We need a walk-behind vacuum glazing robot on wheels for our hire fleet, about 120 a year. We rent machines to glaziers, and we run and repair them ourselves. Our mechanics have ordinary tools and buy parts over the counter, so wearing parts must be easy to reach and standard where possible. It's a middle-priced machine: cost matters, but a week off hire costs us more than a better bearing.

One operator has to pick up a pane of up to 600 kg close to the machine, drive it at 3.5 km/h and hold it in the opening while it's fixed. Lighter panes have to go further: 60 kg with the glass 2.2 m ahead of the front tyres, and 250 kg with the pane's centre 3.8 m up. Panes arrive standing or lying flat, and go in upright or overhead. We want powered turning all the way round and at least 80 mm of powered sideways adjustment. The empty machine must pass a doorway 1.1 m wide and 2 m high. It must also get through that width with a 200 kg pane, up to 40 mm thick, carried alongside. Empty, it should climb a 15% van ramp by itself.

Keep it under 1,100 kg. For weak floors, two people must be able to strip it below 800 kg by hand, with no piece over 15 kg. No exhaust and no trailing cable at work: 20 panes a shift, then 12 hours on a normal 230 V, 10 A socket. It lives on building sites, in rain and glass dust. The grip must hold twice the pane's weight, as EN 13155 asks. One leak or a dead supply mustn't drop the glass, and the machine must refuse a lift that would tip or overload it.

The designer's answer:

## What 600 kg asks of a narrow machine

Measurements run rearward (x) from the rear axle, up (z) from the ground, and sideways (y) from the middle, with the left side negative.

Four load cases size the machine:

- **600 kg drawn in, boom level.** The glass is 2,069 mm from the boom pivot, so the pane alone asks 600 × 9.81 × 2.069 = 12.2 kNm.
- **60 kg far out.** This sets the stroke.
- **250 kg high up.** This sets how steeply the boom must rise.
- **A pane swung alongside.** At the full load it twists the boom by 600 × 9.81 × 0.451 = 2.7 kNm.

## Reaching out, then folding up

| Choice | Taken | Why the alternative loses |
|---|---|---|
| Reach and height | One telescopic boom on a column | A mast needs its own stages to lift 3.8 m from under a 2 m doorway, plus a second telescope for 2.2 m forward |
| Stages | Two strokes of 1,000 mm | One stage would need 1,666 mm of stroke, more than the 1,285 mm outer tube |
| Tilt | Cylinder, rockers and links | A cylinder straight on the 128 mm crank works 65° either side of square. Its arm falls to 54 mm at both ends, and a 68 kN pull gives 3.7 kNm. With the boom lowered and the head fully up, pane and head ask about 4 |
| Turning the pane | Worm slewing drive | A 600 kg pane gripped 100 mm off centre asks 590 Nm, too much by hand |
| Wheels | Front driven, rear steered | The pane puts nearly all the weight on the front axle, which would be hard to steer by hand |

The wheelbase is 1,480 mm. The two rear wheels stand 232 mm apart on one post, so they roll round it when the tiller turns.

## Ballast that comes off by hand

With the boom drawn in and level, the glass is 729 mm ahead of the front axle and tips with 4.3 kNm. Twenty-six steel plates of 10.4 kg hang on two bars over the rear wheels. Their 270 kg, 1.32 m behind the front axle, give back 3.5 kNm. Batteries, tub and steering supply the rest. Taking the plates off leaves 684 kg.

A ring load cell in the steering sleeve weighs the rear axle. With the lift pressures and the boom's angle, it lets a limiter work out pane weight and tipping margin without a length sensor. No oil flows unless the limiter holds the dump valve shut.

## A telescope from pressed halves

Each six-sided tube is two pressed halves of 6 mm S355, welded along ridge and keel. The inner one is 80 mm wide and 113 mm high, with a section modulus of about 38 cm³. The drawn-in pane bends it at the next tube's mouth with 600 × 9.81 × 0.919 = 5.4 kNm, or 142 MPa before the weight of head and tube.

Acetal pads on the slanted faces and liners on the flanks guide the tubes and carry the twist. Welded tubes vary, so pads lie on chosen shims and liners are chosen by thickness. The side pads sit behind bolted covers.

## What each axis needs and gets

| Axis | Needs | Has |
|---|---|---|
| Lift, two 63 mm cylinders | About 15.4 kNm, pane and boom | 2 × 3,117 mm² × 18 MPa × 0.299 m = 33.6 kNm, level |
| First extension, 50/25 mm | 18 kN on dry pads (estimate) | 1,473 mm² × 18 MPa = 26.5 kN drawing in |
| Second extension, 40/25 mm | 7 kN drawing in (estimate) | 13.8 kN drawing in, 22.6 kN pushing |
| Tilt, 80/40 mm | 4.2 kNm | 68 kN × 83 mm = 5.6 kNm at the weakest upright position |
| Side shift, 32/18 mm | About 3.2 kN of bush friction, 0.15 × 21 kN on the guide bars | 8.8 kN at 160 bar |
| Rotation, worm 62:1 | Pane off centre | 1,300 Nm, or 220 mm off centre at 600 kg |
| Drive, each front wheel | 153 Nm on a 15% ramp, empty: 954 × 9.81 × (0.148 + 0.02 rolling) × 0.195 m / 2 | 90 Nm continuous, 280 Nm peak |

Swivel and steering are moved by hand. A 16 mm index pin in double shear locks the swivel every 45°. Load-holding valves lock the cylinders, and the worm holds the rotation.

## Six cups on two circuits

Six 310 mm cups seal on about 300 mm. At the alarm level of 0.6 bar, with friction of 0.5, they hold 6 × 0.0707 m² × 60 kPa × 0.5 = 12.7 kN, or 2.16 times the pane. One circuit's three cups hold 1.08 times in plain shear, but their middle lies 162 mm off the pane's centre, which asks more of them. Each circuit has its own pump, reservoir and fuse. The stop button leaves the vacuum on, and the release valves need no current to stay put.

Cross bars and outer cups slide on sleeves. The clamp levers' points enter holes, so position doesn't rest on friction alone.

## Pieces for 120 machines a year

This volume suits laser cutting, bending and welding; castings wouldn't repay their patterns.

| Family | Material | Process and what it asks |
|---|---|---|
| Tub, deck, column, boom, head | S355 | Laser, brake, weld; sniped corners clear crossing seams, bores are finished after welding |
| Round bosses, steering sleeve | S355 | Turned from tube, bored in line after welding |
| Load pins | 42CrMo4 | Turned, hardened, ground, zinc plated |
| Beam and cross bars | S355 square tube | Sawn, drilled |
| Ballast plates | S235 | Laser, hot-dip zinc; roomy holes allow for the coat |
| Pads, liners, rollers | Acetal | Laser or lathe |
| Hood | ABS | Formed over a raised tool; 3° draft |
| Lever box, panel cover | DC01 | Laser, brake |

Transaxle, wheels, cylinders, power pack, valve bank, slewing drive, cups, bearings and bronze bushes are bought.

## Hoses across a moving boom

The boom's oil hoses climb inside the column and round the boom's tail. Four steel pipes run forward under a tray, and a drag chain carries the hoses on to the nose. Oil for the second extension passes through the first one's rod. Loops cross tilt and swivel, and a two-passage rotary union takes both vacuum circuits across the endless rotation.

## Building it and keeping it on hire

Weld, bore and coat; fit running gear and ballast; then batteries, power pack and electrics. Nest and shim the boom, pin it to column and lift cylinders, add the head, lay the hoses, fill, set the limiter and test. The hood goes on last with four screws. Bushes press out, and plugged holes in the tub's sides let the outer lift bearings be checked.

## Check against the brief

| Target | Verdict |
|---|---|
| 600 kg close in | Lift and tilt have the force; a tipping margin of 1.4 is to be tested |
| 60 kg at 2.2 m | Reach met, 2.53 m; load estimated at 75 kg fully out, to be tested |
| 250 kg at 3.8 m | Height met, 4.26 m; about 350 kg estimated with the boom at 65°, to be tested |
| Flat to overhead | Met for angle, straight down to straight up. At the 1.4 margin, a 600 kg pane's centre may be 729 − 195 = 534 mm ahead of the tyres with the boom drawn in. With the head pointing down, the boom must run out about 0.7 m to get there, which costs margin, so flat on the floor the pane must be less than 1.07 m deep; how much less is to be worked out. Missed for deeper ones; ask the buyer whether they can lie on trestles about 0.55 m high, above mudguards and hood |
| Turning; 80 mm shift | Met: endless; 100 mm |
| Doorway, empty | Met: 892 mm with the head swung aside, 1.78 m high with the beam level |
| 200 kg pane alongside | Width met only with the stabilizers folded, 932 mm; stability like that to be tested |
| 3.5 km/h | Missed with the heaviest panes held ahead: they leave under 2.5 kN on the rear axle (estimate), where the limiter allows only 1 km/h. Otherwise 4.0 km/h. The drive needs a two-stage brake, too gentle to pitch the machine while it rolls with these panes, and at full force otherwise, and a motor that slows and reverses them just as gently; stopping distance to be worked out |
| 15% ramp | Torque is enough for a short climb; grip to be tested |
| Under 1,100 kg; stripped under 800 kg | Met on the specified 954 kg and 684 kg; weigh the first machine |
| Pieces under 15 kg | Met, 10.4 kg |
| 20 panes a shift | Not shown: 20 × 2/60 h × 120 A × 24 V = 1.9 kWh for the pump alone. Of their 2.9 kWh, AGM batteries give about 60% at a steady 120 A (handbook), or 1.7 kWh. Pauses help and driving adds; work out the whole shift, and fit larger batteries if it falls short |
| 12 h charge | 120 Ah / 15 A = 8 h plus the final taper; to be tested |
| Twofold grip | 2.16 by calculation on dry glass, to be tested. Missed in rain: wet glass gives a friction of about 0.2 to 0.3 (handbook), so 0.9 to 1.3. The holder in the next row must make up for it |
| One leak | Missed: 1.08 in plain shear leaves too little for the off-centre pull at the alarm level. The cup frame needs a mechanical holder for the pane's edges that bears twice its weight, in rain too, until the frame bears the pane; what it weighs comes off the tipping margin and, times (1,480 + 729) / 1,480 = 1.5, off the 60 kg left on the front axle, so about 40 kg at most |
| Supply failure | Cups stay connected to their reservoirs and an alarm sounds; holding time to be tested |
| Refuses unsafe lifts | Missed with the pane aside, as the limiter is blind to the swivel; otherwise provided, to be tested |
| No exhaust, no cable at work | Met: two 12 V, 120 Ah batteries |
| Own repairs | Bushes, bearings and batteries are standard sizes; pads and liners are made parts; repair times to be tested |
| Rain and dust | To be tested |
| Cost | Not costed |

Trade-offs I accept once any change named with them is in:

- **Pane aside.** The limiter can't see the swivel. A full pane alongside moves 600 × 451 / 715 = 378 kg onto one front wheel. With its half of the axle's load, that passes the wheel's rating of 750 kg. The tube walls may also locally pass first yield (estimate). Panes alongside need their own load limit. The swivel needs an angle sensor on the limiter. Its index pin, which can be parked out, needs a sensor that bars lifting until it's in, and a lock that opens only below that limit, still to be worked out.
- **Front axle.** It carries up to about 1,440 kg against a rating of 1,500 kg. That is close for an estimate: weigh the first machine, and fit a stronger axle if it's over. With the pane shifted 50 mm, one wheel bears 1,440 / 2 + 600 × 50 / 715 = 762 kg, over its 750 kg, so the front wheels need a higher rating.
- **Stabilizers.** Their rollers hang about 17 mm clear of a flat floor and have no height adjustment. They bear only once the machine has begun to tip, so each needs a screw that sets its roller on the floor. Where it acts on the rigid arm, and what it then bears, is to be worked out.
- **Pads.** They must stay greased, because dry drag shortens the life of the collar gussets. Their play needs checking and shimming.
- **Levers.** At full lift the boom's tail comes close above the knobs. Above 30° it rises only by radio, with no lever held. A hand resting on a knob moves no contact, so a 25 mm pressure-sensitive pad covers the tail's cap; once pressed, it lets the boom only be lowered. The tail sinks at up to 22 mm/s there, so a stop within 0.2 s (estimate) takes under 5 mm of the pad. The levers stand 95 mm out of the valve bank, which leaves 12 mm between pad and knobs at full lift; with 125 mm the knobs would come within 10 mm of the bare cap. The force on a hand is to be tested.
- **Extensions.** Both share one valve section, so the freer one moves first.

The model below still lacks the changes I ask for here. I won't release it before the pane holder, the stronger front wheels, the two-stage brake, the swivel's two sensors and lock and the stabilizer screws are in and tried, and the tail's pad is tried too.

design.py (build123d, millimetres) builds the pieces and their assembly, and ends with product, the parts list, where each made piece names the folder of its shop programs. Its other words: bodies: what moves as one, the first standing still; joins: how the copies of a body hold; joints: a tree, each at 0 in the pose drawn; stops: copies that meet at the end of a range; loops: pins that close a linkage; rolls: how it runs on the floor; cables: drawn only; order: each copy with the way it comes from, and how far; show: about six seconds of the product at work; along: threaded on before the wire is fixed; carries: the load of its use; yearly: how many are made in a year; spec: the ratings, loads, sizes and flows of such a product; drives: what moves each axis; tools: tool points with their payload. Part 1 of 6:

FILE: design.py
"""Wheeled vacuum glazing robot, 600 kg: two hydraulic extensions, side shift and rotation, six cups."""

import functools
import itertools
import math

from build123d import *


LIFT, REACH_1, REACH_2, PITCH = 23.5, 990, 400, 2
LIFT_RANGE, TILT_RANGE, STROKE = (-25, 65), (-90, 40), 1000

# Fits
RUN, PRESS, BUSH_FIT, BEARING_FIT, SLIP, LEAD = 0.05, 0.03, 0.05, 0.015, 0.4, 1.0

# Pivots: a pin runs in bushes that are pressed into a boss, and a cap holds each of its ends
PIN_D, BUSH_D, BOSS_D, BUSH_L = 30, 36, 52, 30
SMALL_PIN_D, SMALL_BUSH_D, SMALL_BOSS_D = 25, 30, 42
PIVOT_D, PIVOT_BUSH_D, PIVOT_BOSS_D, PIVOT_BUSH_L = 40, 48, 70, 40
CAP_D, PIVOT_CAP_D, CAP_T = 42, 60, 4
KEEPER, PIN_FLAT, END_PLAY = (10, 30, 6), 4, 0.5  # a bar welded beside a load pin's right end lies on its flat, between shoulder and cap
CAP_ROOM = 1.5  # the keeper alone places the pin; its other cap stands clear, whatever the welded fork's width

# Wheels: 16 x 6.50-8 tyres on four-bolt rims
WHEELBASE, TYRE_D, TYRE_W, FRONT_TRACK, REAR_TRACK = 1480, 390, 165, 715, 232
AXLE_Z, BEAD_R, RIM_R, DISC_AT, DISC_T = TYRE_D / 2, 103, 112, 12.5, 4
RIM_WELL = [(BEAD_R, -40), (88, -28), (88, 30), (BEAD_R, 42)]
WHEEL_PCD, SPIGOT_D, HUB_FLANGE_D, HUB_FLANGE_T, TREADS = 100, 66, 130, 12, 30
HUB_SEAT, MOTOR_AT = REAR_TRACK / 2 + DISC_AT, (135, 50)

# Tub and deck
TUB_Y, TUB_T, FLOOR_Z, FLOOR_T, RIM_Z = 250, 6, 92, 8, 252
NOSE_X, KINK_X, ARCH_X, ARCH_R = -1630, -485, -274, 135
DECK_Y, DECK_Z, DECK_UNDER, DECK_FRONT, TAIL_X, DECK_SIDE_T, DECK_T = 125, 565, 413, -410, 190, 8, 6
FLOOR_TOP, TUB_IN, DECK_IN, BEND_R6 = FLOOR_Z + FLOOR_T, TUB_Y - TUB_T, DECK_Y - DECK_SIDE_T, 14
TUB_LINE = [(NOSE_X, TUB_IN), (KINK_X, TUB_IN), (ARCH_X - DECK_T, DECK_Y)]
HOOD_SCREWS, GUARD_SCREWS = [(-692, 236), (-1255, 236)], [(-1545, 225), (-1400, 225)]
DECK_WAY, GROMMET_D, WAY_D = (-75, 70), 20, 26
AXLE_FEET = [(x, y) for x in (-45, 45) for y in (-205, 205)]
BULKHEAD_XS, BULKHEAD_TOP, BACKING_T = (-1240, -1044), 246, 12  # they carry the stabilizers' lugs
KINK_WEB_X, KINK_TIE_X, KINK_TIE_TOP = KINK_X - 7, KINK_X - 3, 195  # two webs and a tie hold the folds of the tub's sides together
FLANGE_T, FLANGE_W, FLANGE_TAIL_W, FLANGE_FOLD_R, FLANGE_NOTCH = 12, 34, 26, 150, (48, 13)  # a flange inside the rim of each tub side
FLANGE_UNDER = BULKHEAD_TOP - FLANGE_T
DECK_TOE, SNIPE, WELD_LAND = KINK_WEB_X - 4, 8, 8  # a sniped corner clears a 6 mm fillet, and a land bears one
INLET_ALONG, INLET_Z, INLET_D, INLET_POLES, EARTH_AT = 60, 190, 28, 7, (-440, 175)  # mains inlet and earth screw on the right side
ISOLATOR_AT, ISOLATOR_D, ISOLATOR_SCREWS, ISOLATOR_T = (-576, 132), 40, (-30, 30), 4  # battery isolator, low in the right side

# Counterweights
WEIGHTS, WEIGHT_T, WEIGHT_FOOT, BAR_D, BAR_XS, BAR_Z, BAR_L = 13, 12, 267, 25, (-172, 60), 515, 620
STACK_Y = DECK_Y + WEIGHTS * WEIGHT_T
PACKINGS, STACK_PLAY = 2, 0.5  # the play and the pin's roomy hole take a stack's zinc; a washer is left off where the plates run thick
LINCH_D, LINCH_HOLE, LINCH_Y = 6, 7.5, STACK_Y + PACKINGS * CAP_T + STACK_PLAY  # the inner side of the pin and of its hole

# Column
PIVOT, COLUMN_Y, COLUMN_T = (-140, 1095), 50, 8
COLUMN_FRONT, COLUMN_BACK = [(-374, 430), (-228, 879), (-197, 1035)], [(-221, 440), (-85, 910), (-93, 1035)]
COLUMN_IN, HOSE_HOLE_Z = COLUMN_Y - COLUMN_T, 775

# Hood: crown line as corners with radii, and its section as (y, drop)
HOOD_WALL, HOOD_DRAFT, HOOD_STEP, HOOD_SHOULDER, HOOD_END = 4.2, 3, 10, 35, DECK_FRONT - 2
HOOD_LINE = [(-330, DECK_Z, 0), (-560, DECK_Z, 1000), (-1310, 484, 700), (-1644, 322, 90), (-1650, 200, 0)]
HOOD_CROWN = [(-320, -29), (-165, -11), (-125, 0), (125, 0), (165, -11), (320, -29)]
HOOD_BAND_Z, HOOD_EASE, HOOD_SWAGE = 286, 20, [(-1300, 240), (-560, 240), (-560, 305), (-615, 366), (-1300, 306)]
HOOD_SLOT_X, HOOD_SLOT_Y, HOOD_SLOT_R = -538, 127, 20
GUARD_AT, GUARD_R, GUARD_ARC, GUARD_W, GUARD_T, GUARD_CORNER = (-1520, 130), 305, (31, 105), 160, 3, 25

# Stabilizers
STAB_AT, STAB_LEAN, STAB_SQ, STAB_WALL, STAB_TAIL, STAB_L = (-1190, 305, 180), 13, 50, 4, 30, 485
LOCK_HOLE, STAB_BOSS_D, STAB_HOLE = 12.5, 32, 32.2
STAB_LUG_T, STAB_GAP, LOCK_R, LOCK_D, STOP_D, ROLLER_D, ROLLER_L, STUB_BASE = 10, 26, 62, 12, 12, 70, 84, 10

# Steering: 32008 X taper roller bearings (40 x 68 x 19), 6205 hub bearings (25 x 52 x 15)
SLEEVE_D, SLEEVE_Z, TAPER, SEAL_T = 84, (400, 592), (40, 68, 19), 7
POST_D, POST_FOOT, POST_COLLAR, POST_TOP, REAR_AXLE_D = 50, 160, 385, 651, 30
CELL_H, CELL_BORE, CELL_SEAT, CELL_WAY = 20, 52, TAPER[1] + 0.08, (456, 10)  # a ring load cell over the lower bearing weighs the rear axle
POST_SHOULDER, UPPER_BEARING_Z = SLEEVE_Z[0] + SEAL_T, SLEEVE_Z[1] - SEAL_T - TAPER[2]
BALL, HUB_Y = (25, 52, 15), (81, 152)
TILLER_Z, TILLER_HUB, TILLER_HUB_H, TILLER_H, TILLER_W, TILLER_WALL = 625, 80, 56, 50, 70, 2.5
TILLER_FEEDS, TILLER_R, TILLER_BEND = (85, 135, 90), 220, 75
PEG_R, PEG_D, PEG_HOLE, PEG_FOOT, STEER_STOP_T, SHIM_T = 54, 20, 20.2, DECK_Z + 3, 20, 1
TILLER_CABLE_X, GRIP_SCREW, HUB_BORE, CROSS_HOLE, AXLE_HOLE = 90, 20, TAPER[0] + 0.2, 10.2, REAR_AXLE_D + 0.2
CROSS_BOLT_Z, LOCK_SCREW_Z, HUB_UNDER = TILLER_Z - 16, TILLER_Z + 16, TILLER_Z - TILLER_HUB_H / 2

# Lever box and panel
BOX_Y, BOX_T, BOX_Z, BOX_END, HUMP_Z, LEVER_X, LEVER_YS = 115, 2, (722, 850), 165, 930, 135, (-45, -15, 15, 45)
BOX_SCREWS, VALVE_FEET, SHELF_T, SHELF_HOLE = [(20, 760), (76, 760)], [(60, -55), (60, 55)], 6, 76
VALVE_Z, VALVE_PORTS, BOX_PLAN = BOX_Z[0] + SHELF_T, (750, 778), [(-128, COLUMN_Y + 8), (-75, BOX_Y), (BOX_END, BOX_Y)]
DUMP_AT, BOX_TOP = (60, -87), [(-135, HUMP_Z), (-25, HUMP_Z), (35, BOX_Z[1]), (BOX_END, BOX_Z[1])]
PANEL_AT, PANEL_LEAN, PANEL_W, PANEL_H, PANEL_DEEP, PANEL_T = (-232, 785), 15, 135, 110, 95, 1.5
PANEL_FEET, PANEL_WAY, PANEL_SCREW_AT, PANEL_BACK_T = [(5, -32), (5, 32)], (5, 0), 23, 5

# Boom: origin at its pivot. Each six-sided tube is (half width, apothem of the slanted faces).
TUBE_V, TUBE_WALL, TUBE_R, SIDE_GAP, SLANT_PAD_T, SLANT_SHIM_T, PAD_PLAY = 176, 6, 8, 3, 6, 2, 0.4
INNER_HEX, MID_HEX, OUTER_HEX = ((40 + k * (SIDE_GAP + PAD_PLAY + TUBE_WALL), 49 + k * (SLANT_PAD_T + SLANT_SHIM_T + PAD_PLAY + TUBE_WALL))
                                 for k in range(3))
OUTER_U, MID_U, INNER_U = (-1075, 210), (-1150, 205), (-1245, 200)
COLLAR_T, COLLAR_RIM, COVER, SIDE_AT, SIDE_SCREW_V = 20, 14, (48, 70, 8), 46, 24
PAD_SIZES, PAD_ASIDE, SIDE_PAD, SIDE_SHIM_T = ((56, 40), (44, 30)), (10.6, 7.8), (36, 26), 1  # for the first stage and the second
FRAME_T, FRAME_RAIL, FRAME_END, FRAME_SCREWS = 6, 5, 10, (-10, 10)  # the steel frame round each slanted pad
PAD_AT = [length / 2 + FRAME_END + 1 for length, _ in PAD_SIZES]
PAD_STEPS = [0], [0, PAD_SIZES[1][0] + 2 * FRAME_END]  # a seat of the second stage holds two pads in a row
SLANTS = [(-30, -1), (-150, 1), (150, -1), (30, 1)]
LINER_U, LINER_HS = (2, 132), (72, 50)  # the flanks' liners: their span from a tube's end, and their height in each stage
BUTTON_D, BUTTON_T, BUTTON_PEG, BUTTON_AT = SIDE_PAD[1], 2.5, 12, (SIDE_AT, 106)
CHEEK_T, LIFT_PIN, LIFT_FOOT, LIFT_Y, PIN_WAY = 10, (-298, 29), (-540, 168), 86.5, 36
PIVOT_RING_D, PIVOT_RING_T = 74, 8
TAIL_CAP_T, TAIL_PAD_T = 5, 25  # a pressure-sensitive pad covers the cap, which comes down over the levers
PIVOT_SPAN = 2 * (OUTER_HEX[0] + CHEEK_T + PIVOT_RING_T)
LIFT_BORE, LIFT_TUBE_D, LIFT_ROD_D, LIFT_GLAND_D, LIFT_BARREL = 63, 73, 35, 60, (-60, 408, 490)  # along it: base, end of the tube, end of the gland
LIFT_ROOM, LIFT_PISTON, LIFT_ROD, LIFT_BOOT, LIFT_VALVE_X = (-50, 394), 30, 884, 340, -52
PISTON_PORT, ROD_PORT = (LIFT_VALVE_X, 0, 70), (LIFT_VALVE_X, -20, 125)
GAUGE_THREAD, GAUGE_L = (13.2, 1.337), 46  # G1/4 ports for pressure sensors
# A barrel swings on two trunnions; their blocks sit in notches of four rails, which run back to the column's foot
TRUNNION_COLLAR, TRUNNION_BLOCK, TRUNNION_SCREWS = (80, 82, 44), (80, 30, 60), (-31, 31)
SWING_D, SWING_BALL, SWING_INNER_W, SWING_OUTER_W = 47, 40.7, 22, 18  # GE 30 spherical plain bearings, ISO 12240-1
SWING_SEAT, SWING_SHOULDER = SWING_D - BEARING_FIT, (40, 3)  # an outer ring sits in an M7 seat, between a shoulder (bore, width) and a circlip
CIRCLIP_GROOVE, CIRCLIP_T, CIRCLIP_W, CIRCLIP_LUG = (49.5, 1.85), 1.75, 4.4, 6.4  # DIN 472, 47 x 1.75
TRUNNION_Y, TRUNNION_L, TRUNNION_SHOULDER_D = 54.5, 24, 34
TRUNNION_SHOULDER_Y = TRUNNION_Y - (SWING_INNER_W + SLIP) / 2  # the barrel floats by SLIP between its two inner rings; its collar never meets a block
RAIL_X, RAIL_T, RAIL_TOP, RAIL_SEAT = (-592, -360), 20, 160, LIFT_FOOT[1] - TRUNNION_BLOCK[2] / 2
RAIL_NOTCH, RAIL_YS = TRUNNION_BLOCK[0] + SLIP, [side * (LIFT_Y + k * TRUNNION_Y) for side in (-1, 1) for k in (-1, 1)]
RAIL_PACKER_T = RAIL_YS[3] - RAIL_T / 2 - DECK_Y
CHEEK_WEB_U, CHEEK_WEB_V, CANISTER_V = (-540, -200), 62, 14
SENSOR_U, SENSOR_H, SENSOR_SCREWS = -228, 19, (-24, 24)  # the boom's inclination sensor hangs between the cheeks
CANISTER_FEET = [(u, y) for u in (-515, -375) for y in (-46, 46)]
RAM_1, RAM_2, RAM_L, RAM_OUT, RAM_BOLTS = (104, TUBE_V), (0, 303), 1170, 75, 25
GUSSET_V, GUSSET_L, GUSSET_Y = COVER[1] / 2 + 4, 48, RAM_1[0] + 8  # two gussets brace the middle collar's ear, beside the pad cover
CREST_GUSSET_L, CREST_GUSSET_V = 32, 110  # two more brace its crest, and end short of the slanted pads' screws
BARREL_GUSSET_V, BARREL_GUSSET_L, BARREL_GUSSET_Y = COVER[1] / 2 + 7, 120, RAM_1[0] + RAM_BOLTS  # two brace the outer collar's ear
GUSSET_LAND = 7  # a collar stands out this far beside a gusset, and bears its fillet
TRAY_U, TRAY_V, TRAY_Y, TRAY_T, TRAY_LIP = (-890, 188), 225, -156, 3, 28
PIPE_D, PIPE_WALL, PIPE_V, PIPE_U, PIPE_PITCH, PIPE_STAGGER, UNION = 12, 1.5, 190, (-880, 20), 34, 40, (9, 42)
STRIP, STRIP_SCREWS = (86, 30, 6), (-36, 36)  # a tapped strip, where a wall is too thin for a thread
CLAMP_US, CLAMP_Y, CLAMP_H, CLAMP_TOP, CLAMP_SCREWS = (-805, -20), -138, 40, TRAY_V - TRAY_T - STRIP[2], (-PIPE_PITCH, PIPE_PITCH)
PIPE_YS, CLAMP_GAP = [CLAMP_Y + (1.5 - k) * PIPE_PITCH for k in range(4)], 1

# Drag chain: so many links lie on the tray and so many form the bend; those past CHAIN_LOOSE never reach the bend.
CHAIN_U, CHAIN_Y, CHAIN_W, CHAIN_H, CHAIN_PITCH, CHAIN_SCREWS, CHAIN_TURNS = -862, -112.5, 74, 36, 43, (-18, 18), (-3, 29)
CHAIN_LINKS, CHAIN_LOOSE, CHAIN_LYING, CHAIN_BEND, CHAIN_SAG, CHAIN_SAG_LINKS = 61, 31, 7.1, 7.8, 6.2, (33, 13)

# Nose and tilt linkage, on the inner section
PLATE_T, NOSE_T, TILT_PIN, ROCKER_PIN, TILT_FOOT = 10, 15, (-1438, 162), (-1280, 165), (-737, 426)
ROCKER_MID, ROCKER_L, ROCKER_TIE, LINK_L, CRANK, RAM_LUG_U = 272, 332, 200, 272, (-112, 61), MID_U[0] + COLLAR_T - RAM_OUT
TILT_BARREL_D, TILT_BARREL_L, TILT_ROOM, TILT_PISTON, TILT_ROD, TILT_VALVE_AT = 90, 452, (88.1, 410.1), 30, 437, 210
ROCKER_T, ROCKER_END_R, ROCKER_KNEE_R = 15, 29, 36
PACKER_T, PACKER_L, PACKER_H = 8, 90, 48  # sets the nose plates wide enough for the tilt cylinder
WELD_SLOT_U, WELD_SLOT_H, WELD_SLOT_R = (INNER_U[0] + 11, INNER_U[0] + 61), 30, 12  # lets the torch reach the packer
NOSE_Y = INNER_HEX[0] + PACKER_T
NOSE_W, ROCKER_Y = 2 * (NOSE_Y + NOSE_T), NOSE_Y + NOSE_T + 1

# Head: origin at the tilt pin
HEAD_V, BRACKET_Y, BRACKET_V, SWIVEL_U, INDEX_R, INDEX_PLATE_R = -20, 27, (-85, 45), -180, 80, 98
BRACKET_WEB_T, BRACKET_WEB_LAP = 6, 2  # a web closes the bracket behind the swivel; its lap under the index plate leaves a corner to weld
INDEX_D, INDEX_HOLE, INDEX_THREAD, TONGUE_T = 16, 16.25, (24, 2), 8
INDEX_LIFT = PLATE_T + TONGUE_T + 2
FORK_T, CARRIAGE_U, CARRIAGE_Y, CARRIAGE_H = 12, -290, 120, 190
GUIDE_U, GUIDE_V, SLIDER_W, SLIDER_D, SHIFT, SHIFT_U, SHIFT_BOLTS = -360, 82, 136, 46, 100, -331, 21
SLIDER_DEEP, GUIDE_FLOAT, SLEW_T, ROTOR_D, ROTOR_T, WORM_AT, MOTOR_PORTS = 54, 1, 40, 330, 8, (-130, 10), (62, 88)
SLIDER_U = GUIDE_U - SLIDER_DEEP / 2
INDEX_BACK, FORK_V = SWIVEL_U + 36, (BRACKET_V[0] - 1 - FORK_T, BRACKET_V[1] + 1)
SLEW_U, SELECTOR_AT, SELECTOR_SCREWS = SLIDER_U - PLATE_T, -255, (-26, 26)
SLEW_BOLT_R, RING_BOLT_R = 86, 66
SLEW_BOLTS = [(SLEW_BOLT_R * math.cos(math.radians(a)), SLEW_BOLT_R * math.sin(math.radians(a))) for a in (-32, 0, 32, 148, 180, 212)]
RING_BOLTS = [(RING_BOLT_R * math.cos(math.radians(a)), RING_BOLT_R * math.sin(math.radians(a))) for a in (50, 90, 130, 230, 270, 310)]
DOWEL = (10, 20)  # ISO 8734, m6: two centre each flange and carry the torque; they stand between the bolts, clear of sleeves, beam and their seams
DOWEL_SEAT = DOWEL[0] - 0.02  # an undersize reamer: the dowels are tight in the plates, and slide into the drive
SLEW_DOWELS, RING_DOWELS = ([(r * math.cos(math.radians(a)), r * math.sin(math.radians(a))) for a in (first, first + 180)]
                            for r, first in ((SLEW_BOLT_R, 16), (RING_BOLT_R, 70)))
UNION_IN, UNION_OUT, UNION_SCREWS, UNION_ARM = (20, 28), (16, 34), [(-24, -24), (24, -24)], (5, 52)  # rotary union in the ring's bore

# Cup frame: origin in the middle of the beam; x along the beam, y along the cross bars, z toward the pane
BEAM_SQ, BEAM_WALL, BEAM_L, CROSS_L, SLEEVE_SQ, SLEEVE_WALL = 60, 4, 1610, 1080, 70, 4
BEAM_SLEEVE_L, CUP_SLEEVE_L, CROSS_X, CROSS_MOST, CUP_Y, CUP_MOST = 120, 90, 485, 725, 320, 470
BAR_STATIONS, CUP_STATIONS, STATION_HOLE, DOG = range(245, CROSS_MOST + 1, 80), range(CUP_Y, CUP_MOST + 1, 50), 9, (8.5, 6)
CUP_D, CUP_H, CUP_PLATE_T, CUP_PORT_R, AIR_D, NUT_T = 310, 48, 8, 95, 8, 10
CUP_BOLTS = [(x, y) for x in (-48, 48) for y in (-48, 48)]
BEAM_U, CROSS_Z = SLEW_U - SLEW_T - ROTOR_T - BEAM_SQ / 2, (SLEEVE_SQ + BEAM_SQ) / 2
BEAM_STOP, CROSS_STOP = CROSS_MOST + BEAM_SLEEVE_L / 2 + 5, CUP_MOST + CUP_SLEEVE_L / 2 + 5
MANIFOLD_X, MANIFOLD_H, MANIFOLD_OUTLETS, TUBE_WAY = 110, 30, (16, 0, -16), 90
CLAMP_STUD, CLAMP_OUT = 25, 40  # a cross bar's lever stands at its sleeve's outer end, where it passes the slewing motor
HANDLE_RISE, FLAT_HANDLE_RISE = 34, 4  # that lever is a flat one, which passes the boom's pipes with the head swung aside
PORT_V = BEAM_SQ / 2 + STRIP[2] + MANIFOLD_H / 2

# Under the hood: batteries, power pack and a shelf of electric and vacuum units
BATTERY, BATTERY_XS, STRAP_T, STRAP_FOOT, STRAP_YS = (176, 410, 225), (-718, -894.3), 3, 34, (-95, 95)
FOAM_T, FOAM_GAP = 6, 4
PACK_X, PACK_FEET = -1140, [(x, y) for x in (-40, 40) for y in (-20, 20)]
SHELF_X, SHELF_Z, SHELF_Y, SHELF_SHEET, SHELF_FOOT = (-1215, -600), 362, 205, 3, 20
SHELF_POSTS = [(x, y) for x in (-1020, -612) for y in (-188, 188)]
TERMINAL_Y, FILLER_Y, FILLER_HOLE, WINDOW_D = 150, 170, 64, 50
SHELF_TOP = SHELF_Z + SHELF_SHEET
SHELF_WAYS = [*((x, side * TERMINAL_Y) for x in BATTERY_XS for side in (-1, 1)), (-965, -165)]  # over each terminal, and for the motors' leads
POST_BAR, BOARD, BOARD_CORNER, BOARD_AT, BOARD_LIFT = 18, (160, 96, 1.6), 2, (-940, -68), 8
BOARD_HOLES = [(x, y) for x in (-75, 0, 75) for y in (-43, 43)]
BOARD_PLUGS = {"pump 1": (-52, -41), "valves 1": (32, -41), "pump 2": (-52, 41), "valves 2": (32, 41), "supply": (-73, 0), "panel": (72, 0)}
UNITS = {  # places on the shelf, and half the distance of the two screws along y
    "Vacuum pump": ([(-1160, -125), (-1160, 35)], 45), "Vacuum tank": ([(-1065, -95), (-1065, 95)], 45),
    "Receiver": ([(-910, 45)], 35), "Fuse holder": ([(-950, 150)], 25), "Controller": ([(-790, -20)], 70),
    "Contactor": ([(-836, 150), (-776, 150)], 22), "Charger": ([(-660, 0)], 80), "Limiter": ([(-806, -162)], 22)}

# Standard parts. Every screw of M5 and over that has no lock nut or toothed terminal is bought with a dry nylon patch on its thread.
PITCHES = {3: 0.5, 5: 0.8, 6: 1, 8: 1.25, 10: 1.5, 12: 1.75, 16: 2}
THREAD_DEPTH = {8: 20, 10: 22, 12: 26, 16: 32}
CLEAR = {3: 3.2, 5: 5.5, 6: 6.6, 8: 9, 10: 11, 12: 13.5, 16: 17.5}
HEADS = {"ISO4017": {8: (13, 5.3), 10: (16, 6.4), 12: (18, 7.5), 16: (24, 10)},
         "ISO4762": {3: (5.5, 3), 5: (8.5, 5), 6: (10, 6), 8: (13, 8), 10: (16, 10)},
         "ISO7380": {5: (9.5, 2.75), 6: (10.5, 3.3), 8: (14, 4.4), 10: (17.5, 5.5)}}
STANDARD = {
    "Axle bolt": "ISO4017 M12x30", "Board screw": "ISO4762 M3x6", "Box screw": "ISO7380 M8x16", "Canister screw": "ISO7380 M6x12",
    "Cap screw": "ISO7380 M10x20", "Chain screw": "ISO7380 M6x10", "Clamp screw": "ISO4762 M5x45", "Cross bolt": "ISO4017 M10x95",
    "Chain bolt": "ISO7380 M6x16", "Chain nut": "ISO7040 M6", "Stop nut": "ISO7040 M6", "Earth screw": "ISO4762 M6x8",
    "Cross nut": "ISO7040 M10", "Cup screw": "ISO4762 M8x20", "Flange screw": "ISO4762 M8x30", "Grip screw": "ISO7380 M8x16",
    "Hood screw": "ISO7380 M8x16", "Hub bearing inner": "BEARING 6205", "Hub bearing outer": "BEARING 6205", "Hub bolt": "ISO4017 M12x25",
    "Manifold screw": "ISO4762 M5x35", "Mudguard screw": "ISO7380 M6x10", "Pack bolt": "ISO4017 M10x25", "Panel back screw": "ISO7380 M6x12",
    "Panel screw": "ISO7380 M5x8", "Pivot screw": "ISO7380 M10x20", "Post bolt": "ISO4017 M8x25", "Rod bolt": "ISO4017 M16x40",
    "Rotor screw": "ISO4762 M10x25", "Selector screw": "ISO4762 M6x50", "Set screw": "ISO4026 M8x12", "Shelf screw": "ISO7380 M8x16",
    "Shift rod screw": "ISO4762 M10x30", "Shift screw": "ISO4762 M8x25", "Side pad screw": "ISO7380 M8x16", "Slant pad screw": "ISO7380 M6x12",
    "Slew screw": "ISO4762 M8x25", "Stop screw": "ISO4762 M6x70", "Strap screw": "ISO4762 M8x12", "Unit screw": "ISO7380 M6x12",
    "Valve screw": "ISO4762 M8x20", "Wheel bolt": "ISO4017 M12x16", "Isolator screw": "ISO7380 M6x10", "Sensor screw": "ISO4762 M6x25",
    "Union screw": "ISO4762 M6x20", "Lock screw": "ISO4017 M10x25", "Trunnion screw": "ISO4762 M8x70"}
PLAIN_SCREWS = ("Board screw", "Chain bolt", "Cross bolt", "Stop screw", "Earth screw")
PATCHED = [name for name in STANDARD if name.endswith(("screw", "bolt")) and name not in PLAIN_SCREWS]


# ---------------------------------------------------------------- shapes that many pieces share

def belt(circles):
    """The outline drawn tight round circles (x, y, r), anticlockwise; r < 0 is a hollow, r = 0 a corner."""
    runs = []
    for (x, y, r), (u, v, s) in zip(circles, [*circles[1:], circles[0]]):
        turn = math.atan2(v - y, u - x) - math.acos((r - s) / math.hypot(u - x, v - y))
        out = Vector(math.cos(turn), math.sin(turn))
        runs.append((Vector(x, y) + out * r, Vector(u, v) + out * s))
    edges = []
    for (a, b), (c, _) in zip(runs, [*runs[1:], runs[0]]):
        edges += [Edge.make_line(a, b)] + ([Edge.make_tangent_arc(b, b - a, c)] if (c - b).length > 1e-6 else [])
    return Face(Wire(edges))


def run(corners, closed=False):
    """The edges of a line through corners (x, y) or (x, y, radius)."""
    points, bends = [Vector(*c[:2]) for c in corners], []
    for k, corner in enumerate(corners):
        here = points[k]
        if len(corner) < 3 or not corner[2]:
            bends.append((here, here))
            continue
        back, on = (points[k - 1] - here).normalized(), (points[(k + 1) % len(points)] - here).normalized()
        reach = corner[2] / math.tan(math.radians(back.get_angle(on)) / 2)
        bends.append((here + back * reach, here + on * reach))
    edges = []
    for k, (a, b) in enumerate(bends):
        edges += [Edge.make_tangent_arc(a, points[k] - a, b)] if (b - a).length > 1e-6 else []
        edges += [Edge.make_line(b, bends[(k + 1) % len(bends)][0])] if closed or k < len(bends) - 1 else []
    return edges


def outline(corners):
    face = Face(Wire(run(corners, closed=True)))
    return face if face.normal_at().Z > 0 else -face


def beside(points, gap):
    """The open line that runs gap to the left of points."""
    ways = [(Vector(*b[:2]) - Vector(*a[:2])).normalized() for a, b in zip(points, points[1:])]
    lefts = [Vector(-w.Y, w.X) for w in ways]
    shifts = [(a + b) * (gap / (1 + a.dot(b))) for a, b in zip([lefts[0], *lefts], [*lefts, lefts[-1]])]
    return [(p[0] + s.X, p[1] + s.Y) for p, s in zip(points, shifts)]


def band(points, t, r):
    """The section of a bent sheet: points are its right face, r the inside radius."""
    lefts = [0, *((b[0] - a[0]) * (c[1] - b[1]) > (b[1] - a[1]) * (c[0] - b[0]) for a, b, c in zip(points, points[1:], points[2:])), 0]
    bent = lambda k: 0 < k < len(points) - 1
    right = [(*p, (r + t * lefts[k]) * bent(k)) for k, p in enumerate(points)]
    left = [(*p, (r + t * (not lefts[k])) * bent(k)) for k, p in enumerate(beside(points, t))]
    return outline(right + left[::-1])


def oblong(x0, y0, x1, y1, r=0):
    return outline([(x0, y0, r), (x1, y0, r), (x1, y1, r), (x0, y1, r)])


def disc(d):
    return Face(Wire.make_circle(d / 2))


def polar(r, degrees, about=(0, 0)):
    return about[0] + r * math.cos(math.radians(degrees)), about[1] + r * math.sin(math.radians(degrees))


def plate(shape, t, holes=(), windows=()):
    """A flat piece on z = 0, with holes (x, y, d) and windows."""
    with BuildPart() as piece:
        with BuildSketch():
            add(shape)
            for x, y, d in holes:
                with Locations((x, y)):
                    Circle(d / 2, mode=Mode.SUBTRACT)
            for window in windows:
                add(window, mode=Mode.SUBTRACT)
        extrude(amount=t)
    return piece.part


def strip(points, t, r, width):
    """A bent sheet: its section in XY, its width centred on z = 0."""
    with BuildPart() as piece:
        extrude(band(points, t, r), amount=width / 2, both=True)
    return piece.part


def turned(profile):
    """A round piece from its half section (r, z)."""
    with BuildPart() as piece:
        with BuildSketch(Plane.XZ):
            add(outline(profile))
        revolve(axis=Axis.Z)
    return piece.part


def bore(at, way, d, depth):
    """Drills the piece that is being built."""
    add(Solid.make_cylinder(d / 2, depth, Plane(at, z_dir=way)), mode=Mode.SUBTRACT)


def stud(at, way, d, length):
    """Adds a round bar to the piece that is being built."""
    add(Solid.make_cylinder(d / 2, length, Plane(at, z_dir=way)))


def block(x, y, z, r=0, mode=Mode.ADD):
    """Adds a block between the limits x, y and z, with upright edges rounded to r."""
    add(Solid.extrude(oblong(x[0], y[0], x[1], y[1], r).moved(Pos(0, 0, z[0])), (0, 0, z[1] - z[0])), mode=mode)


def tapped(m, z, way=-1):
    """The half section of a blind tapped hole in the end face at z, from its mouth to the axis."""
    core, deep = (m - PITCHES[m]) / 2, THREAD_DEPTH[m]
    floor = deep + 4 * PITCHES[m]
    return [(m / 2 + 0.8, z), (m / 2, z + way * 0.8), (m / 2, z + way * deep), (core, z + way * deep),
            (core, z + way * floor), (0, z + way * (floor + core * 0.6))]


def tube(outside, inside, length, lead=0.5):
    """A turned sleeve centred on z = 0, with a lead-in at each mouth."""
    a, b, h = inside / 2, outside / 2, length / 2
    return turned([(a + lead, -h), (b - lead, -h), (b, lead - h), (b, h - lead), (b - lead, h), (a + lead, h), (a, h - lead), (a, lead - h)])


def bar(d, length, m=0):
    """A turned pin centred on z = 0, tapped at both ends if m is given."""
    r, h = d / 2, length / 2
    ends = (tapped(m, h), tapped(m, -h, 1)[::-1]) if m else ([(0, h)], [(0, -h)])
    return turned([(r - LEAD, -h), (r, LEAD - h), (r, h - LEAD), (r - LEAD, h), *ends[0], *ends[1]])


def square_tube(size, wall, start, end, holes=()):
    """A sawn square tube along z, with holes (at, way, d, depth)."""
    with BuildPart() as piece:
        with BuildSketch(Plane.XY.offset(start)):
            RectangleRounded(size, size, 2 * wall)
            RectangleRounded(size - 2 * wall, size - 2 * wall, wall, mode=Mode.SUBTRACT)
        extrude(amount=end - start)
        for hole in holes:
            bore(*hole)
    return piece.part


def screw(name):
    """The standard screw that goes by that name here, bearing on z = 0."""
    standard, size = STANDARD[name].split(" M")
    m, length = map(int, size.split("x"))
    across, high = HEADS[standard][m]
    with BuildPart() as piece:
        if standard == "ISO4017":
            with BuildSketch():
                RegularPolygon(across / 2, 6, major_radius=False)
            extrude(amount=high)
        else:
            crown = [(0.5, 0.2), (0.4, 0.7), (0.26, 1)] if standard == "ISO7380" else [(0.5, 0.9), (0.45, 1)]
            add(turned([(0, 0), (across / 2, 0), *((across * r, high * z) for r, z in crown), (0, high)]))
            with BuildSketch(Plane.XY.offset(high)):
                RegularPolygon(m * (0.3 if standard == "ISO7380" else 0.4), 6, major_radius=False)
            extrude(amount=-high * 0.55, mode=Mode.SUBTRACT)
        stud((0, 0, 0), (0, 0, -1), m, length)
    return piece.part


def set_screw(m, length):
    return turned([(0, -length), (m / 2 - 0.6, -length), (m / 2, 0.6 - length), (m / 2, 0), (0, 0)])


def nut(m, across, high, collar=0):
    with BuildPart() as piece:
        with BuildSketch():
            RegularPolygon(across / 2, 6, major_radius=False)
            Circle(m / 2, mode=Mode.SUBTRACT)
        extrude(amount=high)
        if collar:
            add(turned([(m / 2, high), (m * 0.75, high), (m * 0.64, high + collar), (m / 2, high + collar)]))
    return piece.part


# ---------------------------------------------------------------- chassis

def strap_span():
    return BATTERY_XS[1] - BATTERY[0] / 2 - FOAM_GAP, BATTERY_XS[0] + BATTERY[0] / 2 + FOAM_GAP


STRAP_SCREWS = [(x, y) for y in STRAP_YS for x in (strap_span()[0] - STRAP_FOOT + 10, strap_span()[1] + STRAP_FOOT - 10)]


def make_tub_floor():
    half = [(NOSE_X + TUB_T, TUB_IN), (*TUB_LINE[1], BEND_R6), TUB_LINE[2], (ARCH_X, DECK_Y)]
    holes = [(x - WHEELBASE, y, CLEAR[12]) for x, y in AXLE_FEET] + [(PACK_X + x, y, CLEAR[10]) for x, y in PACK_FEET]
    holes += [(x, y, CLEAR[8]) for x, y in SHELF_POSTS] + [(x, y, 8) for x, y in STRAP_SCREWS] + [(*EARTH_AT, 6)]
    return plate(outline(half + [(x, -y, *r) for x, y, *r in half[::-1]]), FLOOR_T, holes)


SLANT = (Vector(*TUB_LINE[2]) - Vector(*TUB_LINE[1])).normalized()
INLET = Plane(Vector(*TUB_LINE[1], INLET_Z) + SLANT * INLET_ALONG, x_dir=SLANT, z_dir=(-SLANT.Y, SLANT.X, 0))


def tub_side(side):
    """Bent in toward the deck; the transaxle drops into its notch, and through its plugged hole a lift cylinder's bearing is checked for wear."""
    line = [(x, y * side) for x, y in TUB_LINE][::side]
    with BuildPart() as piece:
        extrude(band(line, TUB_T, BEND_R6).moved(Pos(0, 0, FLOOR_Z)), amount=RIM_Z - FLOOR_Z)
        with BuildSketch(Plane.XZ):
            with Locations((-WHEELBASE, AXLE_Z + 50)):
                SlotCenterToCenter(100, 70, rotation=90)
            with Locations(LIFT_FOOT):
                Circle(PIN_WAY / 2)
            with Locations(*HOOD_SCREWS):
                Circle(CLEAR[8] / 2)
            with Locations(*GUARD_SCREWS):
                Circle(3)
        extrude(amount=-side * TUB_Y * 2, mode=Mode.SUBTRACT)
        if side > 0:
            bore(INLET.origin, INLET.z_dir, INLET_D + 0.5, TUB_T)
            for x, d in ((0, ISOLATOR_D + 1), *((x, 6) for x in ISOLATOR_SCREWS)):
                bore((ISOLATOR_AT[0] + x, TUB_IN, ISOLATOR_AT[1]), (0, 1, 0), d, TUB_T)
    return piece.part


def make_tub_side_left():
    return tub_side(-1)


def make_tub_side_right():
    return tub_side(1)


def make_tub_nose():
    return plate(oblong(-TUB_IN, FLOOR_Z, TUB_IN, RIM_Z), TUB_T, [(y, z, 13) for y in (-180, 180) for z in (130, 215)])


def make_bulkhead():
    """Its sniped corners clear the floor's welds"""
    half = [(TUB_IN - 10, FLOOR_TOP), (TUB_IN, FLOOR_TOP + 10), (TUB_IN, BULKHEAD_TOP)]
    middle = (FLOOR_TOP + BULKHEAD_TOP) / 2
    return plate(outline(half + [(-y, z) for y, z in half[::-1]]), TUB_T,
                 windows=[belt([(y - 45, middle, 35), (y + 45, middle, 35)]) for y in (-100, 100)])


def over_rail(y):
    """The corners of a cross plate's notch over the lift rail at y, sniped for the rail's floor fillets."""
    a, b = y - (RAIL_T + SLIP) / 2, y + (RAIL_T + SLIP) / 2
    return [(a - SNIPE, FLOOR_TOP), (a, FLOOR_TOP + SNIPE), (a, RAIL_TOP), (b, RAIL_TOP), (b, FLOOR_TOP + SNIPE), (b + SNIPE, FLOOR_TOP)]


def make_kink_web():
    """Ties the fold of a tub side, which the front axle's load pushes outward, to the deck side"""
    wall = TUB_IN - 0.85
    return plate(outline([(DECK_Y, RAIL_TOP + SNIPE), (DECK_Y + SNIPE, RAIL_TOP), *over_rail(RAIL_YS[3])[3:], (wall - SNIPE, FLOOR_TOP),
                          (wall, FLOOR_TOP + SNIPE), (wall, FLANGE_UNDER), (TUB_IN - FLANGE_W - WELD_LAND, FLANGE_UNDER),
                          (DECK_Y, KINK_TIE_TOP + SNIPE)]), FLOOR_T)


def make_tub_flange():
    """The top chord of a tub side, from bulkhead to deck side; it lies on the kink web, and a hood tab passes through its notch"""
    on_slant = lambda y, inset=0: KINK_X + ((y - TUB_IN) * SLANT.X + inset) / SLANT.Y
    front, inner, tip = BULKHEAD_XS[1] + TUB_T, TUB_IN - FLANGE_W, on_slant(DECK_Y + SNIPE)
    a, b, deep = HOOD_SCREWS[0][0] - FLANGE_NOTCH[0] / 2, HOOD_SCREWS[0][0] + FLANGE_NOTCH[0] / 2, TUB_IN - FLANGE_NOTCH[1]
    return plate(outline([(front, inner), (on_slant(inner, FLANGE_TAIL_W), inner, FLANGE_FOLD_R), (on_slant(DECK_Y, FLANGE_TAIL_W), DECK_Y),
                          (tip, DECK_Y), (tip, DECK_Y + SNIPE), (KINK_X, TUB_IN, BEND_R6), (b, TUB_IN), (b, deep, 10), (a, deep, 10), (a, TUB_IN),
                          (front + SNIPE, TUB_IN), (front, TUB_IN - SNIPE)]), FLANGE_T)


def make_kink_tie():
    """Carries the two webs' pull across, and the load of the inner lift rails out to the deck's sides"""
    half = [*over_rail(RAIL_YS[2]), (DECK_IN - SNIPE, FLOOR_TOP), (DECK_IN, FLOOR_TOP + SNIPE), (DECK_IN, KINK_TIE_TOP)]
    return plate(outline(half + [(-y, z) for y, z in half[::-1]]), PLATE_T)


def lift_rail(stock):
    """stock: what is left in its notch until the four rails are welded in."""
    (front, rear), x, half = RAIL_X, LIFT_FOOT[0], RAIL_NOTCH / 2 - stock
    return plate(outline([(front, FLOOR_TOP), (rear, FLOOR_TOP), (rear, RAIL_TOP), (x + half, RAIL_TOP), (x + half, RAIL_SEAT + stock),
                          (x - half, RAIL_SEAT + stock), (x - half, RAIL_SEAT + 8), (front, RAIL_SEAT + 8)]), RAIL_T)


def make_lift_rail():
    with BuildPart() as piece:
        add(lift_rail(0))
        with Locations(*(Plane((LIFT_FOOT[0] + x, RAIL_SEAT, RAIL_T / 2), z_dir=(0, 1, 0)) for x in TRUNNION_SCREWS)):
            add(turned([(0, 0), *tapped(8, 0)]), mode=Mode.SUBTRACT)
    return piece.part


def make_rail_packer():
    """Joins an outer lift rail to the deck side, face to face. It stands out above and behind the rail for two fillets,
    and lies flush with it where the web crosses"""
    rear, top, step = RAIL_X[1] + WELD_LAND, RAIL_TOP + WELD_LAND, KINK_WEB_X + FLOOR_T + WELD_LAND
    return plate(outline([(DECK_TOE, FLOOR_TOP), (rear, FLOOR_TOP), (rear, top), (step + WELD_LAND, top), (step, RAIL_TOP), (DECK_TOE, RAIL_TOP)]),
                 RAIL_PACKER_T)


def make_trunnion_block():
    """Along z, with its origin in the middle of the bearing; its screws come in along x.
    Its bore lies along y, with the shoulder toward the barrel (-y) and the circlip's groove away from it."""
    (length, t, high), half = TRUNNION_BLOCK, SWING_OUTER_W / 2
    back = -half - SWING_SHOULDER[1]
    with BuildPart() as piece:
        block((-high / 2, high / 2), (back, back + t), (-length / 2, length / 2))
        bore((0, back, 0), (0, 1, 0), SWING_SHOULDER[0], t)
        bore((0, -half, 0), (0, 1, 0), SWING_SEAT, t)
        rims = piece.edges().filter_by(GeomType.CIRCLE).group_by(Axis.Y)
        chamfer(rims[0] + rims[-1], LEAD / 2)
        bore((0, half, 0), (0, 1, 0), *CIRCLIP_GROOVE)
        for z in TRUNNION_SCREWS:
            bore((high / 2, 0, z), (-1, 0, 0), CLEAR[8], high)
    return piece.part


def make_lug_backing():
    """Spreads a stabilizer's pull over the tub's side, from one bulkhead to the other"""
    return plate(oblong(BULKHEAD_XS[0] + TUB_T, FLOOR_TOP + 30, BULKHEAD_XS[1], BULKHEAD_TOP), BACKING_T)


def make_deck_side():
    """Runs forward along the floor to the webs and the tie, where it takes up the lift cylinders' push."""
    shape = outline([(DECK_TOE, FLOOR_TOP), (ARCH_X, FLOOR_TOP), (ARCH_X, DECK_UNDER, ARCH_R), (TAIL_X, DECK_UNDER), (TAIL_X, DECK_Z, BEND_R6 + DECK_T),
                     (DECK_FRONT, DECK_Z), (DECK_FRONT, 260, 60), (DECK_TOE, KINK_TIE_TOP + SNIPE)])
    return plate(shape, DECK_SIDE_T, [(x, BAR_Z, BAR_D + SLIP) for x in BAR_XS])


def on_line(line, z):
    """Where the first stretch of a column wall passes the height z."""
    (x0, z0), (x1, z1) = line[:2]
    return x0 + (x1 - x0) * (z - z0) / (z1 - z0)


def make_deck_top():
    with BuildPart() as piece:
        add(strip([(TAIL_X, DECK_UNDER), (TAIL_X, DECK_Z), (DECK_FRONT + 15, DECK_Z)], DECK_T, BEND_R6, 2 * DECK_IN))
        block((DECK_FRONT, on_line(COLUMN_BACK, DECK_Z)), (DECK_Z - 20, DECK_Z + 20), (-COLUMN_Y, COLUMN_Y), mode=Mode.SUBTRACT)
        bore((0, DECK_Z, 0), (0, -1, 0), SLEEVE_D + SLIP, DECK_T)
        bore((DECK_WAY[0], DECK_Z, -DECK_WAY[1]), (0, -1, 0), GROMMET_D, DECK_T)  # way for the tiller's cable
    return piece.part

def make_deck_arch():
    with BuildPart() as piece:
        add(strip([(ARCH_X, FLOOR_TOP), (ARCH_X, DECK_UNDER), (TAIL_X - DECK_T, DECK_UNDER)], DECK_T, ARCH_R, 2 * DECK_IN))
        bore((0, DECK_UNDER, 0), (0, 1, 0), SLEEVE_D + SLIP, DECK_T)
    return piece.part


def column_side(holes=()):
    """Its foot follows the arch, which takes the column's pull across to the deck's sides."""
    arch = (ARCH_X + ARCH_R, DECK_UNDER - ARCH_R, -ARCH_R - DECK_T)
    shape = belt([(-390, FLOOR_TOP, 0), (ARCH_X - DECK_T, FLOOR_TOP, 0), arch, (*COLUMN_BACK[0], 0),
                  (*COLUMN_BACK[1], 0), (*PIVOT, 45), (*COLUMN_FRONT[1], 0), (-390, 381, 0)])
    return plate(shape, COLUMN_T, [(*PIVOT, PIVOT_BOSS_D + SLIP), *holes])


def make_column_side_left():
    turn = lambda x, z: polar(math.hypot(x, z), math.degrees(math.atan2(z, x)) - PANEL_LEAN, PANEL_AT)
    return column_side([*((*turn(x, z), 6) for x, z in PANEL_FEET), (*turn(*PANEL_WAY), WAY_D)])


def make_column_side_right():
    return column_side()


def make_column_front():
    return strip(COLUMN_FRONT[::-1], DECK_T, BEND_R6, 2 * COLUMN_IN)


def make_column_back():
    with BuildPart() as piece:
        add(strip(COLUMN_BACK, DECK_T, BEND_R6, 2 * COLUMN_IN))
        (x0, z0), (x1, z1) = COLUMN_BACK[:2]
        with BuildSketch(Plane((on_line(COLUMN_BACK, HOSE_HOLE_Z), HOSE_HOLE_Z, 0), x_dir=(0, 0, 1), z_dir=(z1 - z0, x0 - x1, 0))):
            RectangleRounded(64, 84, 10)  # hoses pass from the valve bank into the column
        extrude(amount=-DECK_T, mode=Mode.SUBTRACT)
    return piece.part


def make_pivot_boss():
    return tube(PIVOT_BOSS_D, PIVOT_BUSH_D, 2 * OUTER_HEX[0] - 2, LEAD)


def make_valve_shelf():
    """Boring bar, press ram and driver reach the steering sleeve through its large hole"""
    x = on_line(COLUMN_BACK, BOX_Z[0] + SHELF_T)
    shape = outline([(x, -COLUMN_IN), (-20, -80, 20), (95, -80, 10), (95, 80, 10), (-20, 80, 20), (x, COLUMN_IN)])
    return plate(shape, SHELF_T, [(0, 0, SHELF_HOLE), *((x, y, CLEAR[8]) for x, y in VALVE_FEET)])


def make_shelf_gusset():
    """Carries the valve shelf on the column's back"""
    top, low = BOX_Z[0], BOX_Z[0] - 25
    root = on_line(COLUMN_BACK, low)
    return plate(outline([(root, low), (root + 12, low), (-45, top - 8), (-45, top), (on_line(COLUMN_BACK, top), top)]), COLUMN_T)


def make_weight_bar():
    with BuildPart() as piece:
        add(bar(BAR_D, BAR_L))
        for side in (-1, 1):
            bore((0, BAR_D, side * (LINCH_Y + LINCH_HOLE / 2)), (0, -1, 0), LINCH_HOLE, 2 * BAR_D)
    return piece.part


def make_counterweight():
    shape = outline([(DECK_FRONT, WEIGHT_FOOT, 4), (ARCH_X, WEIGHT_FOOT, 4), (ARCH_X, DECK_UNDER, ARCH_R),
                     (TAIL_X, DECK_UNDER, 4), (TAIL_X, DECK_Z, 4), (DECK_FRONT, DECK_Z, 4)])
    middle = sum(BAR_XS) / 2
    return plate(shape, WEIGHT_T, [(x, BAR_Z, BAR_D + 0.6) for x in BAR_XS], [belt([(middle - 45, BAR_Z, 16), (middle + 45, BAR_Z, 16)])])


def linch_pin():
    with BuildPart() as piece:
        stud((0, -26, 0), (0, 1, 0), LINCH_D, 44)
        block((-6, 6), (BAR_D / 2, BAR_D / 2 + 7), (-LINCH_D / 2, LINCH_D / 2), 2)
        with Locations((0, 29, 0)):
            Torus(13, 1.7)
    return piece.part


# ---------------------------------------------------------------- hood and mudguards

def hood_plan(inset, front):
    """The hood's foot line, inset from the tub's outside, as a drafted block's corners."""
    edge = beside([(front, TUB_IN), *TUB_LINE[1:]], TUB_T - inset)
    return [edge[0], (*edge[1], 80 - inset), edge[2]]


def drafted(half, z0, z1, lean):
    """A block from z0 to z1 whose two sides, given by half(extra inset), lean in."""
    sections = []
    for z, inset in ((z0, 0), (z1, (z1 - z0) * math.tan(math.radians(lean)))):
        edge = half(inset)
        sections.append(outline(edge + [(x, -y, *r) for x, y, *r in edge[::-1]]).moved(Pos(0, 0, z)).outer_wire())
    return Solid.make_loft(sections, ruled=True)


@functools.cache
def hood_body(inset):
    """The hood's outside (inset 0) or inside (inset = wall), down to 20 below its rim."""
    foot, slope = RIM_Z - 20, math.tan(math.radians(HOOD_DRAFT))
    under = inset - 20 * slope
    with BuildPart() as body:
        add(drafted(lambda more: hood_plan(HOOD_STEP + under + more, -1700), foot, DECK_Z + 10, HOOD_DRAFT))
        crown = beside(HOOD_CROWN, -inset)
        section = Plane((HOOD_LINE[0][0], 0, DECK_Z), x_dir=(0, 1, 0), z_dir=(1, 0, 0)) * outline([*crown, (320, 400), (-320, 400)])
        block((HOOD_LINE[0][0], 0), (-300, 300), (0, 700), mode=Mode.SUBTRACT)
        add(Solid.sweep(section, Plane.XZ * Wire(run(HOOD_LINE))), mode=Mode.SUBTRACT)
        flanks = [f for f in body.faces() if abs(f.normal_at().Y) > 0.8]
        borders = [e for f in flanks for e in f.edges() if sum(e in g.edges() for g in flanks) == 1]
        fillet([e for e in borders if e.center().Z > foot + 1 and e.center().X < HOOD_LINE[0][0] - 1], HOOD_SHOULDER - inset)
        skirt = lambda more: [(-1600, TUB_Y - 30 - under - more), *hood_plan(under + more, -1500)]
        top = HOOD_BAND_Z - inset * math.tan(math.radians(HOOD_DRAFT + HOOD_EASE) / 2)
        add(drafted(skirt, foot, top, HOOD_DRAFT))
        add(drafted(lambda more: skirt(more + (top - foot) * slope), top, top + 36, HOOD_EASE))
        for side in (-1, 1):
            wall = Pos(0, side * (TUB_Y - HOOD_STEP / 2 - inset), RIM_Z) * Rot(90 + side * HOOD_DRAFT, 0, 0) * Pos(0, -RIM_Z, 0)
            rims = [beside([*HOOD_SWAGE[-1:], *HOOD_SWAGE, HOOD_SWAGE[0]], inset * math.tan(math.radians(HOOD_EASE) / 2) - grow)[1:-1]
                    for grow in (0, 24)]
            add(Solid.make_loft([outline(rim).moved(wall * Pos(0, 0, side * deep)).outer_wire()
                                 for rim, deep in zip(rims, (0, 24 * math.tan(math.radians(HOOD_EASE))))], ruled=True))
        block((-1700, 0), (-300, 300), (0, foot), mode=Mode.SUBTRACT)
    return body.part


def make_hood():
    with BuildPart() as piece:
        add(hood_body(0))
        add(hood_body(HOOD_WALL), mode=Mode.SUBTRACT)
        block((-1700, HOOD_END), (-300, 300), (RIM_Z + 0.6, 700), mode=Mode.INTERSECT)
        block((HOOD_SLOT_X, -300), (-HOOD_SLOT_Y, HOOD_SLOT_Y), (500, 600), HOOD_SLOT_R, Mode.SUBTRACT)
    return piece.part


TAB_FOOT, TAB_FACE = HOOD_SCREWS[0][1] - 14, TUB_Y - HOOD_WALL - 0.1
HOOD_TAB = [(TUB_IN - 10, TAB_FOOT), (TUB_IN, TAB_FOOT), (TUB_IN, RIM_Z), (TAB_FACE, RIM_Z),
            (TAB_FACE - 20 * math.tan(math.radians(HOOD_DRAFT)), RIM_Z + 20), (TUB_IN - 10, RIM_Z + 20)]


def make_hood_tab():
    """Bonded inside the hood's skirt; it reaches down into the tub"""
    with BuildPart() as piece:
        extrude(outline(HOOD_TAB), amount=13, both=True)
        bore((TUB_IN, HOOD_SCREWS[0][1], 0), (-1, 0, 0), 8, 10)
    return piece.part


def mudguard(side):
    """Rolled to the wheel, with round outer corners."""
    a, b = GUARD_ARC
    with BuildPart() as piece:
        with BuildSketch():
            with BuildLine():
                for r in (GUARD_R, GUARD_R + GUARD_T):
                    CenterArc((0, 0), r, a, b - a)
                for angle in GUARD_ARC:
                    Line(polar(GUARD_R, angle), polar(GUARD_R + GUARD_T, angle))
            make_face()
        extrude(amount=GUARD_W)
        fillet([e for e in piece.edges().group_by(Axis.Z)[-1 if side < 0 else 0] if e.length < 2 * GUARD_T], GUARD_CORNER)
    return piece.part


def make_mudguard_left():
    return mudguard(-1)


def make_mudguard_right():
    return mudguard(1)


def make_mudguard_flange():
    rear, front = (polar(GUARD_R, a, GUARD_AT) for a in GUARD_ARC)
    x = -WHEELBASE
    edges = run([front, (-1565, 375, 30), (-1565, 205, 5), (x - 42, 205, 5), (x - 42, 240, 10),
                 (x + 42, 240, 10), (x + 42, 205, 5), (-1330, 205, 20), rear])
    shape = Face(Wire([*edges, Edge.make_three_point_arc(rear, polar(GUARD_R, 70, GUARD_AT), front)]))
    return plate(shape, GUARD_T, [(x, z, CLEAR[6]) for x, z in GUARD_SCREWS])


# ---------------------------------------------------------------- stabilizers

STAB_STOPS = [(-(STAB_SQ + STOP_D) / 2, LOCK_R), (LOCK_R + 8, -(STAB_SQ + STOP_D) / 2)]


def stabilizer_lug(z):
    """A lug whose underside lies z along the leaning hinge; +y is outward."""
    lean = math.radians(STAB_LEAN)
    back = (STAB_AT[1] - TUB_Y + z * math.sin(lean)) / math.cos(lean)
    shape = outline([(-50, -back), (88, -back), (88, 84, 75), (-50, 84, 18)])
    return plate(shape, STAB_LUG_T,
                 [(0, 0, SMALL_PIN_D), (LOCK_R, 0, LOCK_HOLE), (0, LOCK_R, LOCK_HOLE), *((x, y, STOP_D + SLIP) for x, y in STAB_STOPS)])


def make_upper_lug():
    return stabilizer_lug(STAB_GAP)


def make_lower_lug():
    return stabilizer_lug(-STAB_GAP - STAB_LUG_T)


def make_stop_bar():
    return bar(STOP_D, 2 * (STAB_GAP + STAB_LUG_T))


def make_stabilizer_arm():
    return square_tube(STAB_SQ, STAB_WALL, -STAB_TAIL, STAB_L,
                       [((-STAB_SQ, 0, z), (1, 0, 0), d, 2 * STAB_SQ) for z, d in ((0, STAB_HOLE), (LOCK_R, LOCK_HOLE))])


def make_stabilizer_boss():
    """Welded through the arm, so that the pin doesn't bear on its thin walls"""
    return tube(STAB_BOSS_D, SMALL_PIN_D, STAB_SQ, 0.8)


def make_roller_stub():
    top = STUB_BASE + ROLLER_L + 1
    return turned([(0, 0), (24, 0), (24, STUB_BASE), (12.5, STUB_BASE), (12.5, top - LEAD), (12.5 - LEAD, top), *tapped(10, top)])


def make_roller():
    return turned([(12.7, LEAD), (12.7 + LEAD, 0), (ROLLER_D / 2 - 5, 0), (ROLLER_D / 2, 5), (ROLLER_D / 2, ROLLER_L - 5),
                   (ROLLER_D / 2 - 5, ROLLER_L), (12.7 + LEAD, ROLLER_L), (12.7, ROLLER_L - LEAD)])


def make_lock_pin():
    """Stands upright through both lugs, and stays by its weight."""
    r, length = LOCK_D / 2, 2 * (STAB_GAP + STAB_LUG_T) + 4
    return turned([(0, -length), (r - 2, -length), (r, 3 - length), (r, 0), (10, 0), (10, 14), (14, 18), (14, 27), (12, 29), (0, 29)])


# ---------------------------------------------------------------- wheels and steering

def tyre():
    """Carcass and polyurethane fill as one, down into the rim's well."""
    w, r = TYRE_W / 2, TYRE_D / 2
    half = [(BEAD_R, w - 14), (RIM_R + 2, w - 14), (150, w + 5, 60), (r - 2, w - 6, 24), (r, 25)]
    flip = lambda points: [(x, -z, *rest) for x, z, *rest in points[::-1]]
    with BuildPart() as piece:
        add(turned(half + flip(half) + RIM_WELL))
        for z in (-42, -14, 14, 42):
            add(turned([(r - 6, z - 2.5), (r + 5, z - 2.5), (r + 5, z + 2.5), (r - 6, z + 2.5)]), mode=Mode.SUBTRACT)
        for z0, z1, shift, deep in ((-w, -41, 0, 11), (-43, -13, 0.5, 5), (-15, 15, 0, 5), (13, 43, 0.5, 5), (41, w, 0, 11)):
            with PolarLocations(r - deep, TREADS, start_angle=(shift + 0.25) * 360 / TREADS):
                with Locations((10, 0, (z0 + z1) / 2)):
                    Box(20, 9, z1 - z0, mode=Mode.SUBTRACT)
    return piece.part


def rim():
    lip, top = TYRE_W / 2 - 14, DISC_AT + DISC_T
    with BuildPart() as piece:
        add(turned([(SPIGOT_D / 2 + 0.2, DISC_AT), (70, DISC_AT), (84, 2), (84, -30), (BEAD_R - 4, -42),
                    (BEAD_R - 4, -lip - 5, 3), (RIM_R, -lip - 5), (RIM_R, -lip), (BEAD_R, -lip),
                    *RIM_WELL, (BEAD_R, lip), (RIM_R, lip), (RIM_R, lip + 5), (BEAD_R - 4, lip + 5, 3),
                    (BEAD_R - 4, 44), (84, 32), (84, 7), (71, top), (SPIGOT_D / 2 + 0.2, top)]))
        for x, y in WHEEL_BOLTS:
            bore((x, y, top), (0, 0, -1), CLEAR[12], DISC_T)
        stud((*polar(88, 10), 34), (-0.5, -0.09, 0.86), 7, 30)
    return piece.part


WHEEL_BOLTS = [polar(WHEEL_PCD / 2, 45 + 90 * k) for k in range(4)]
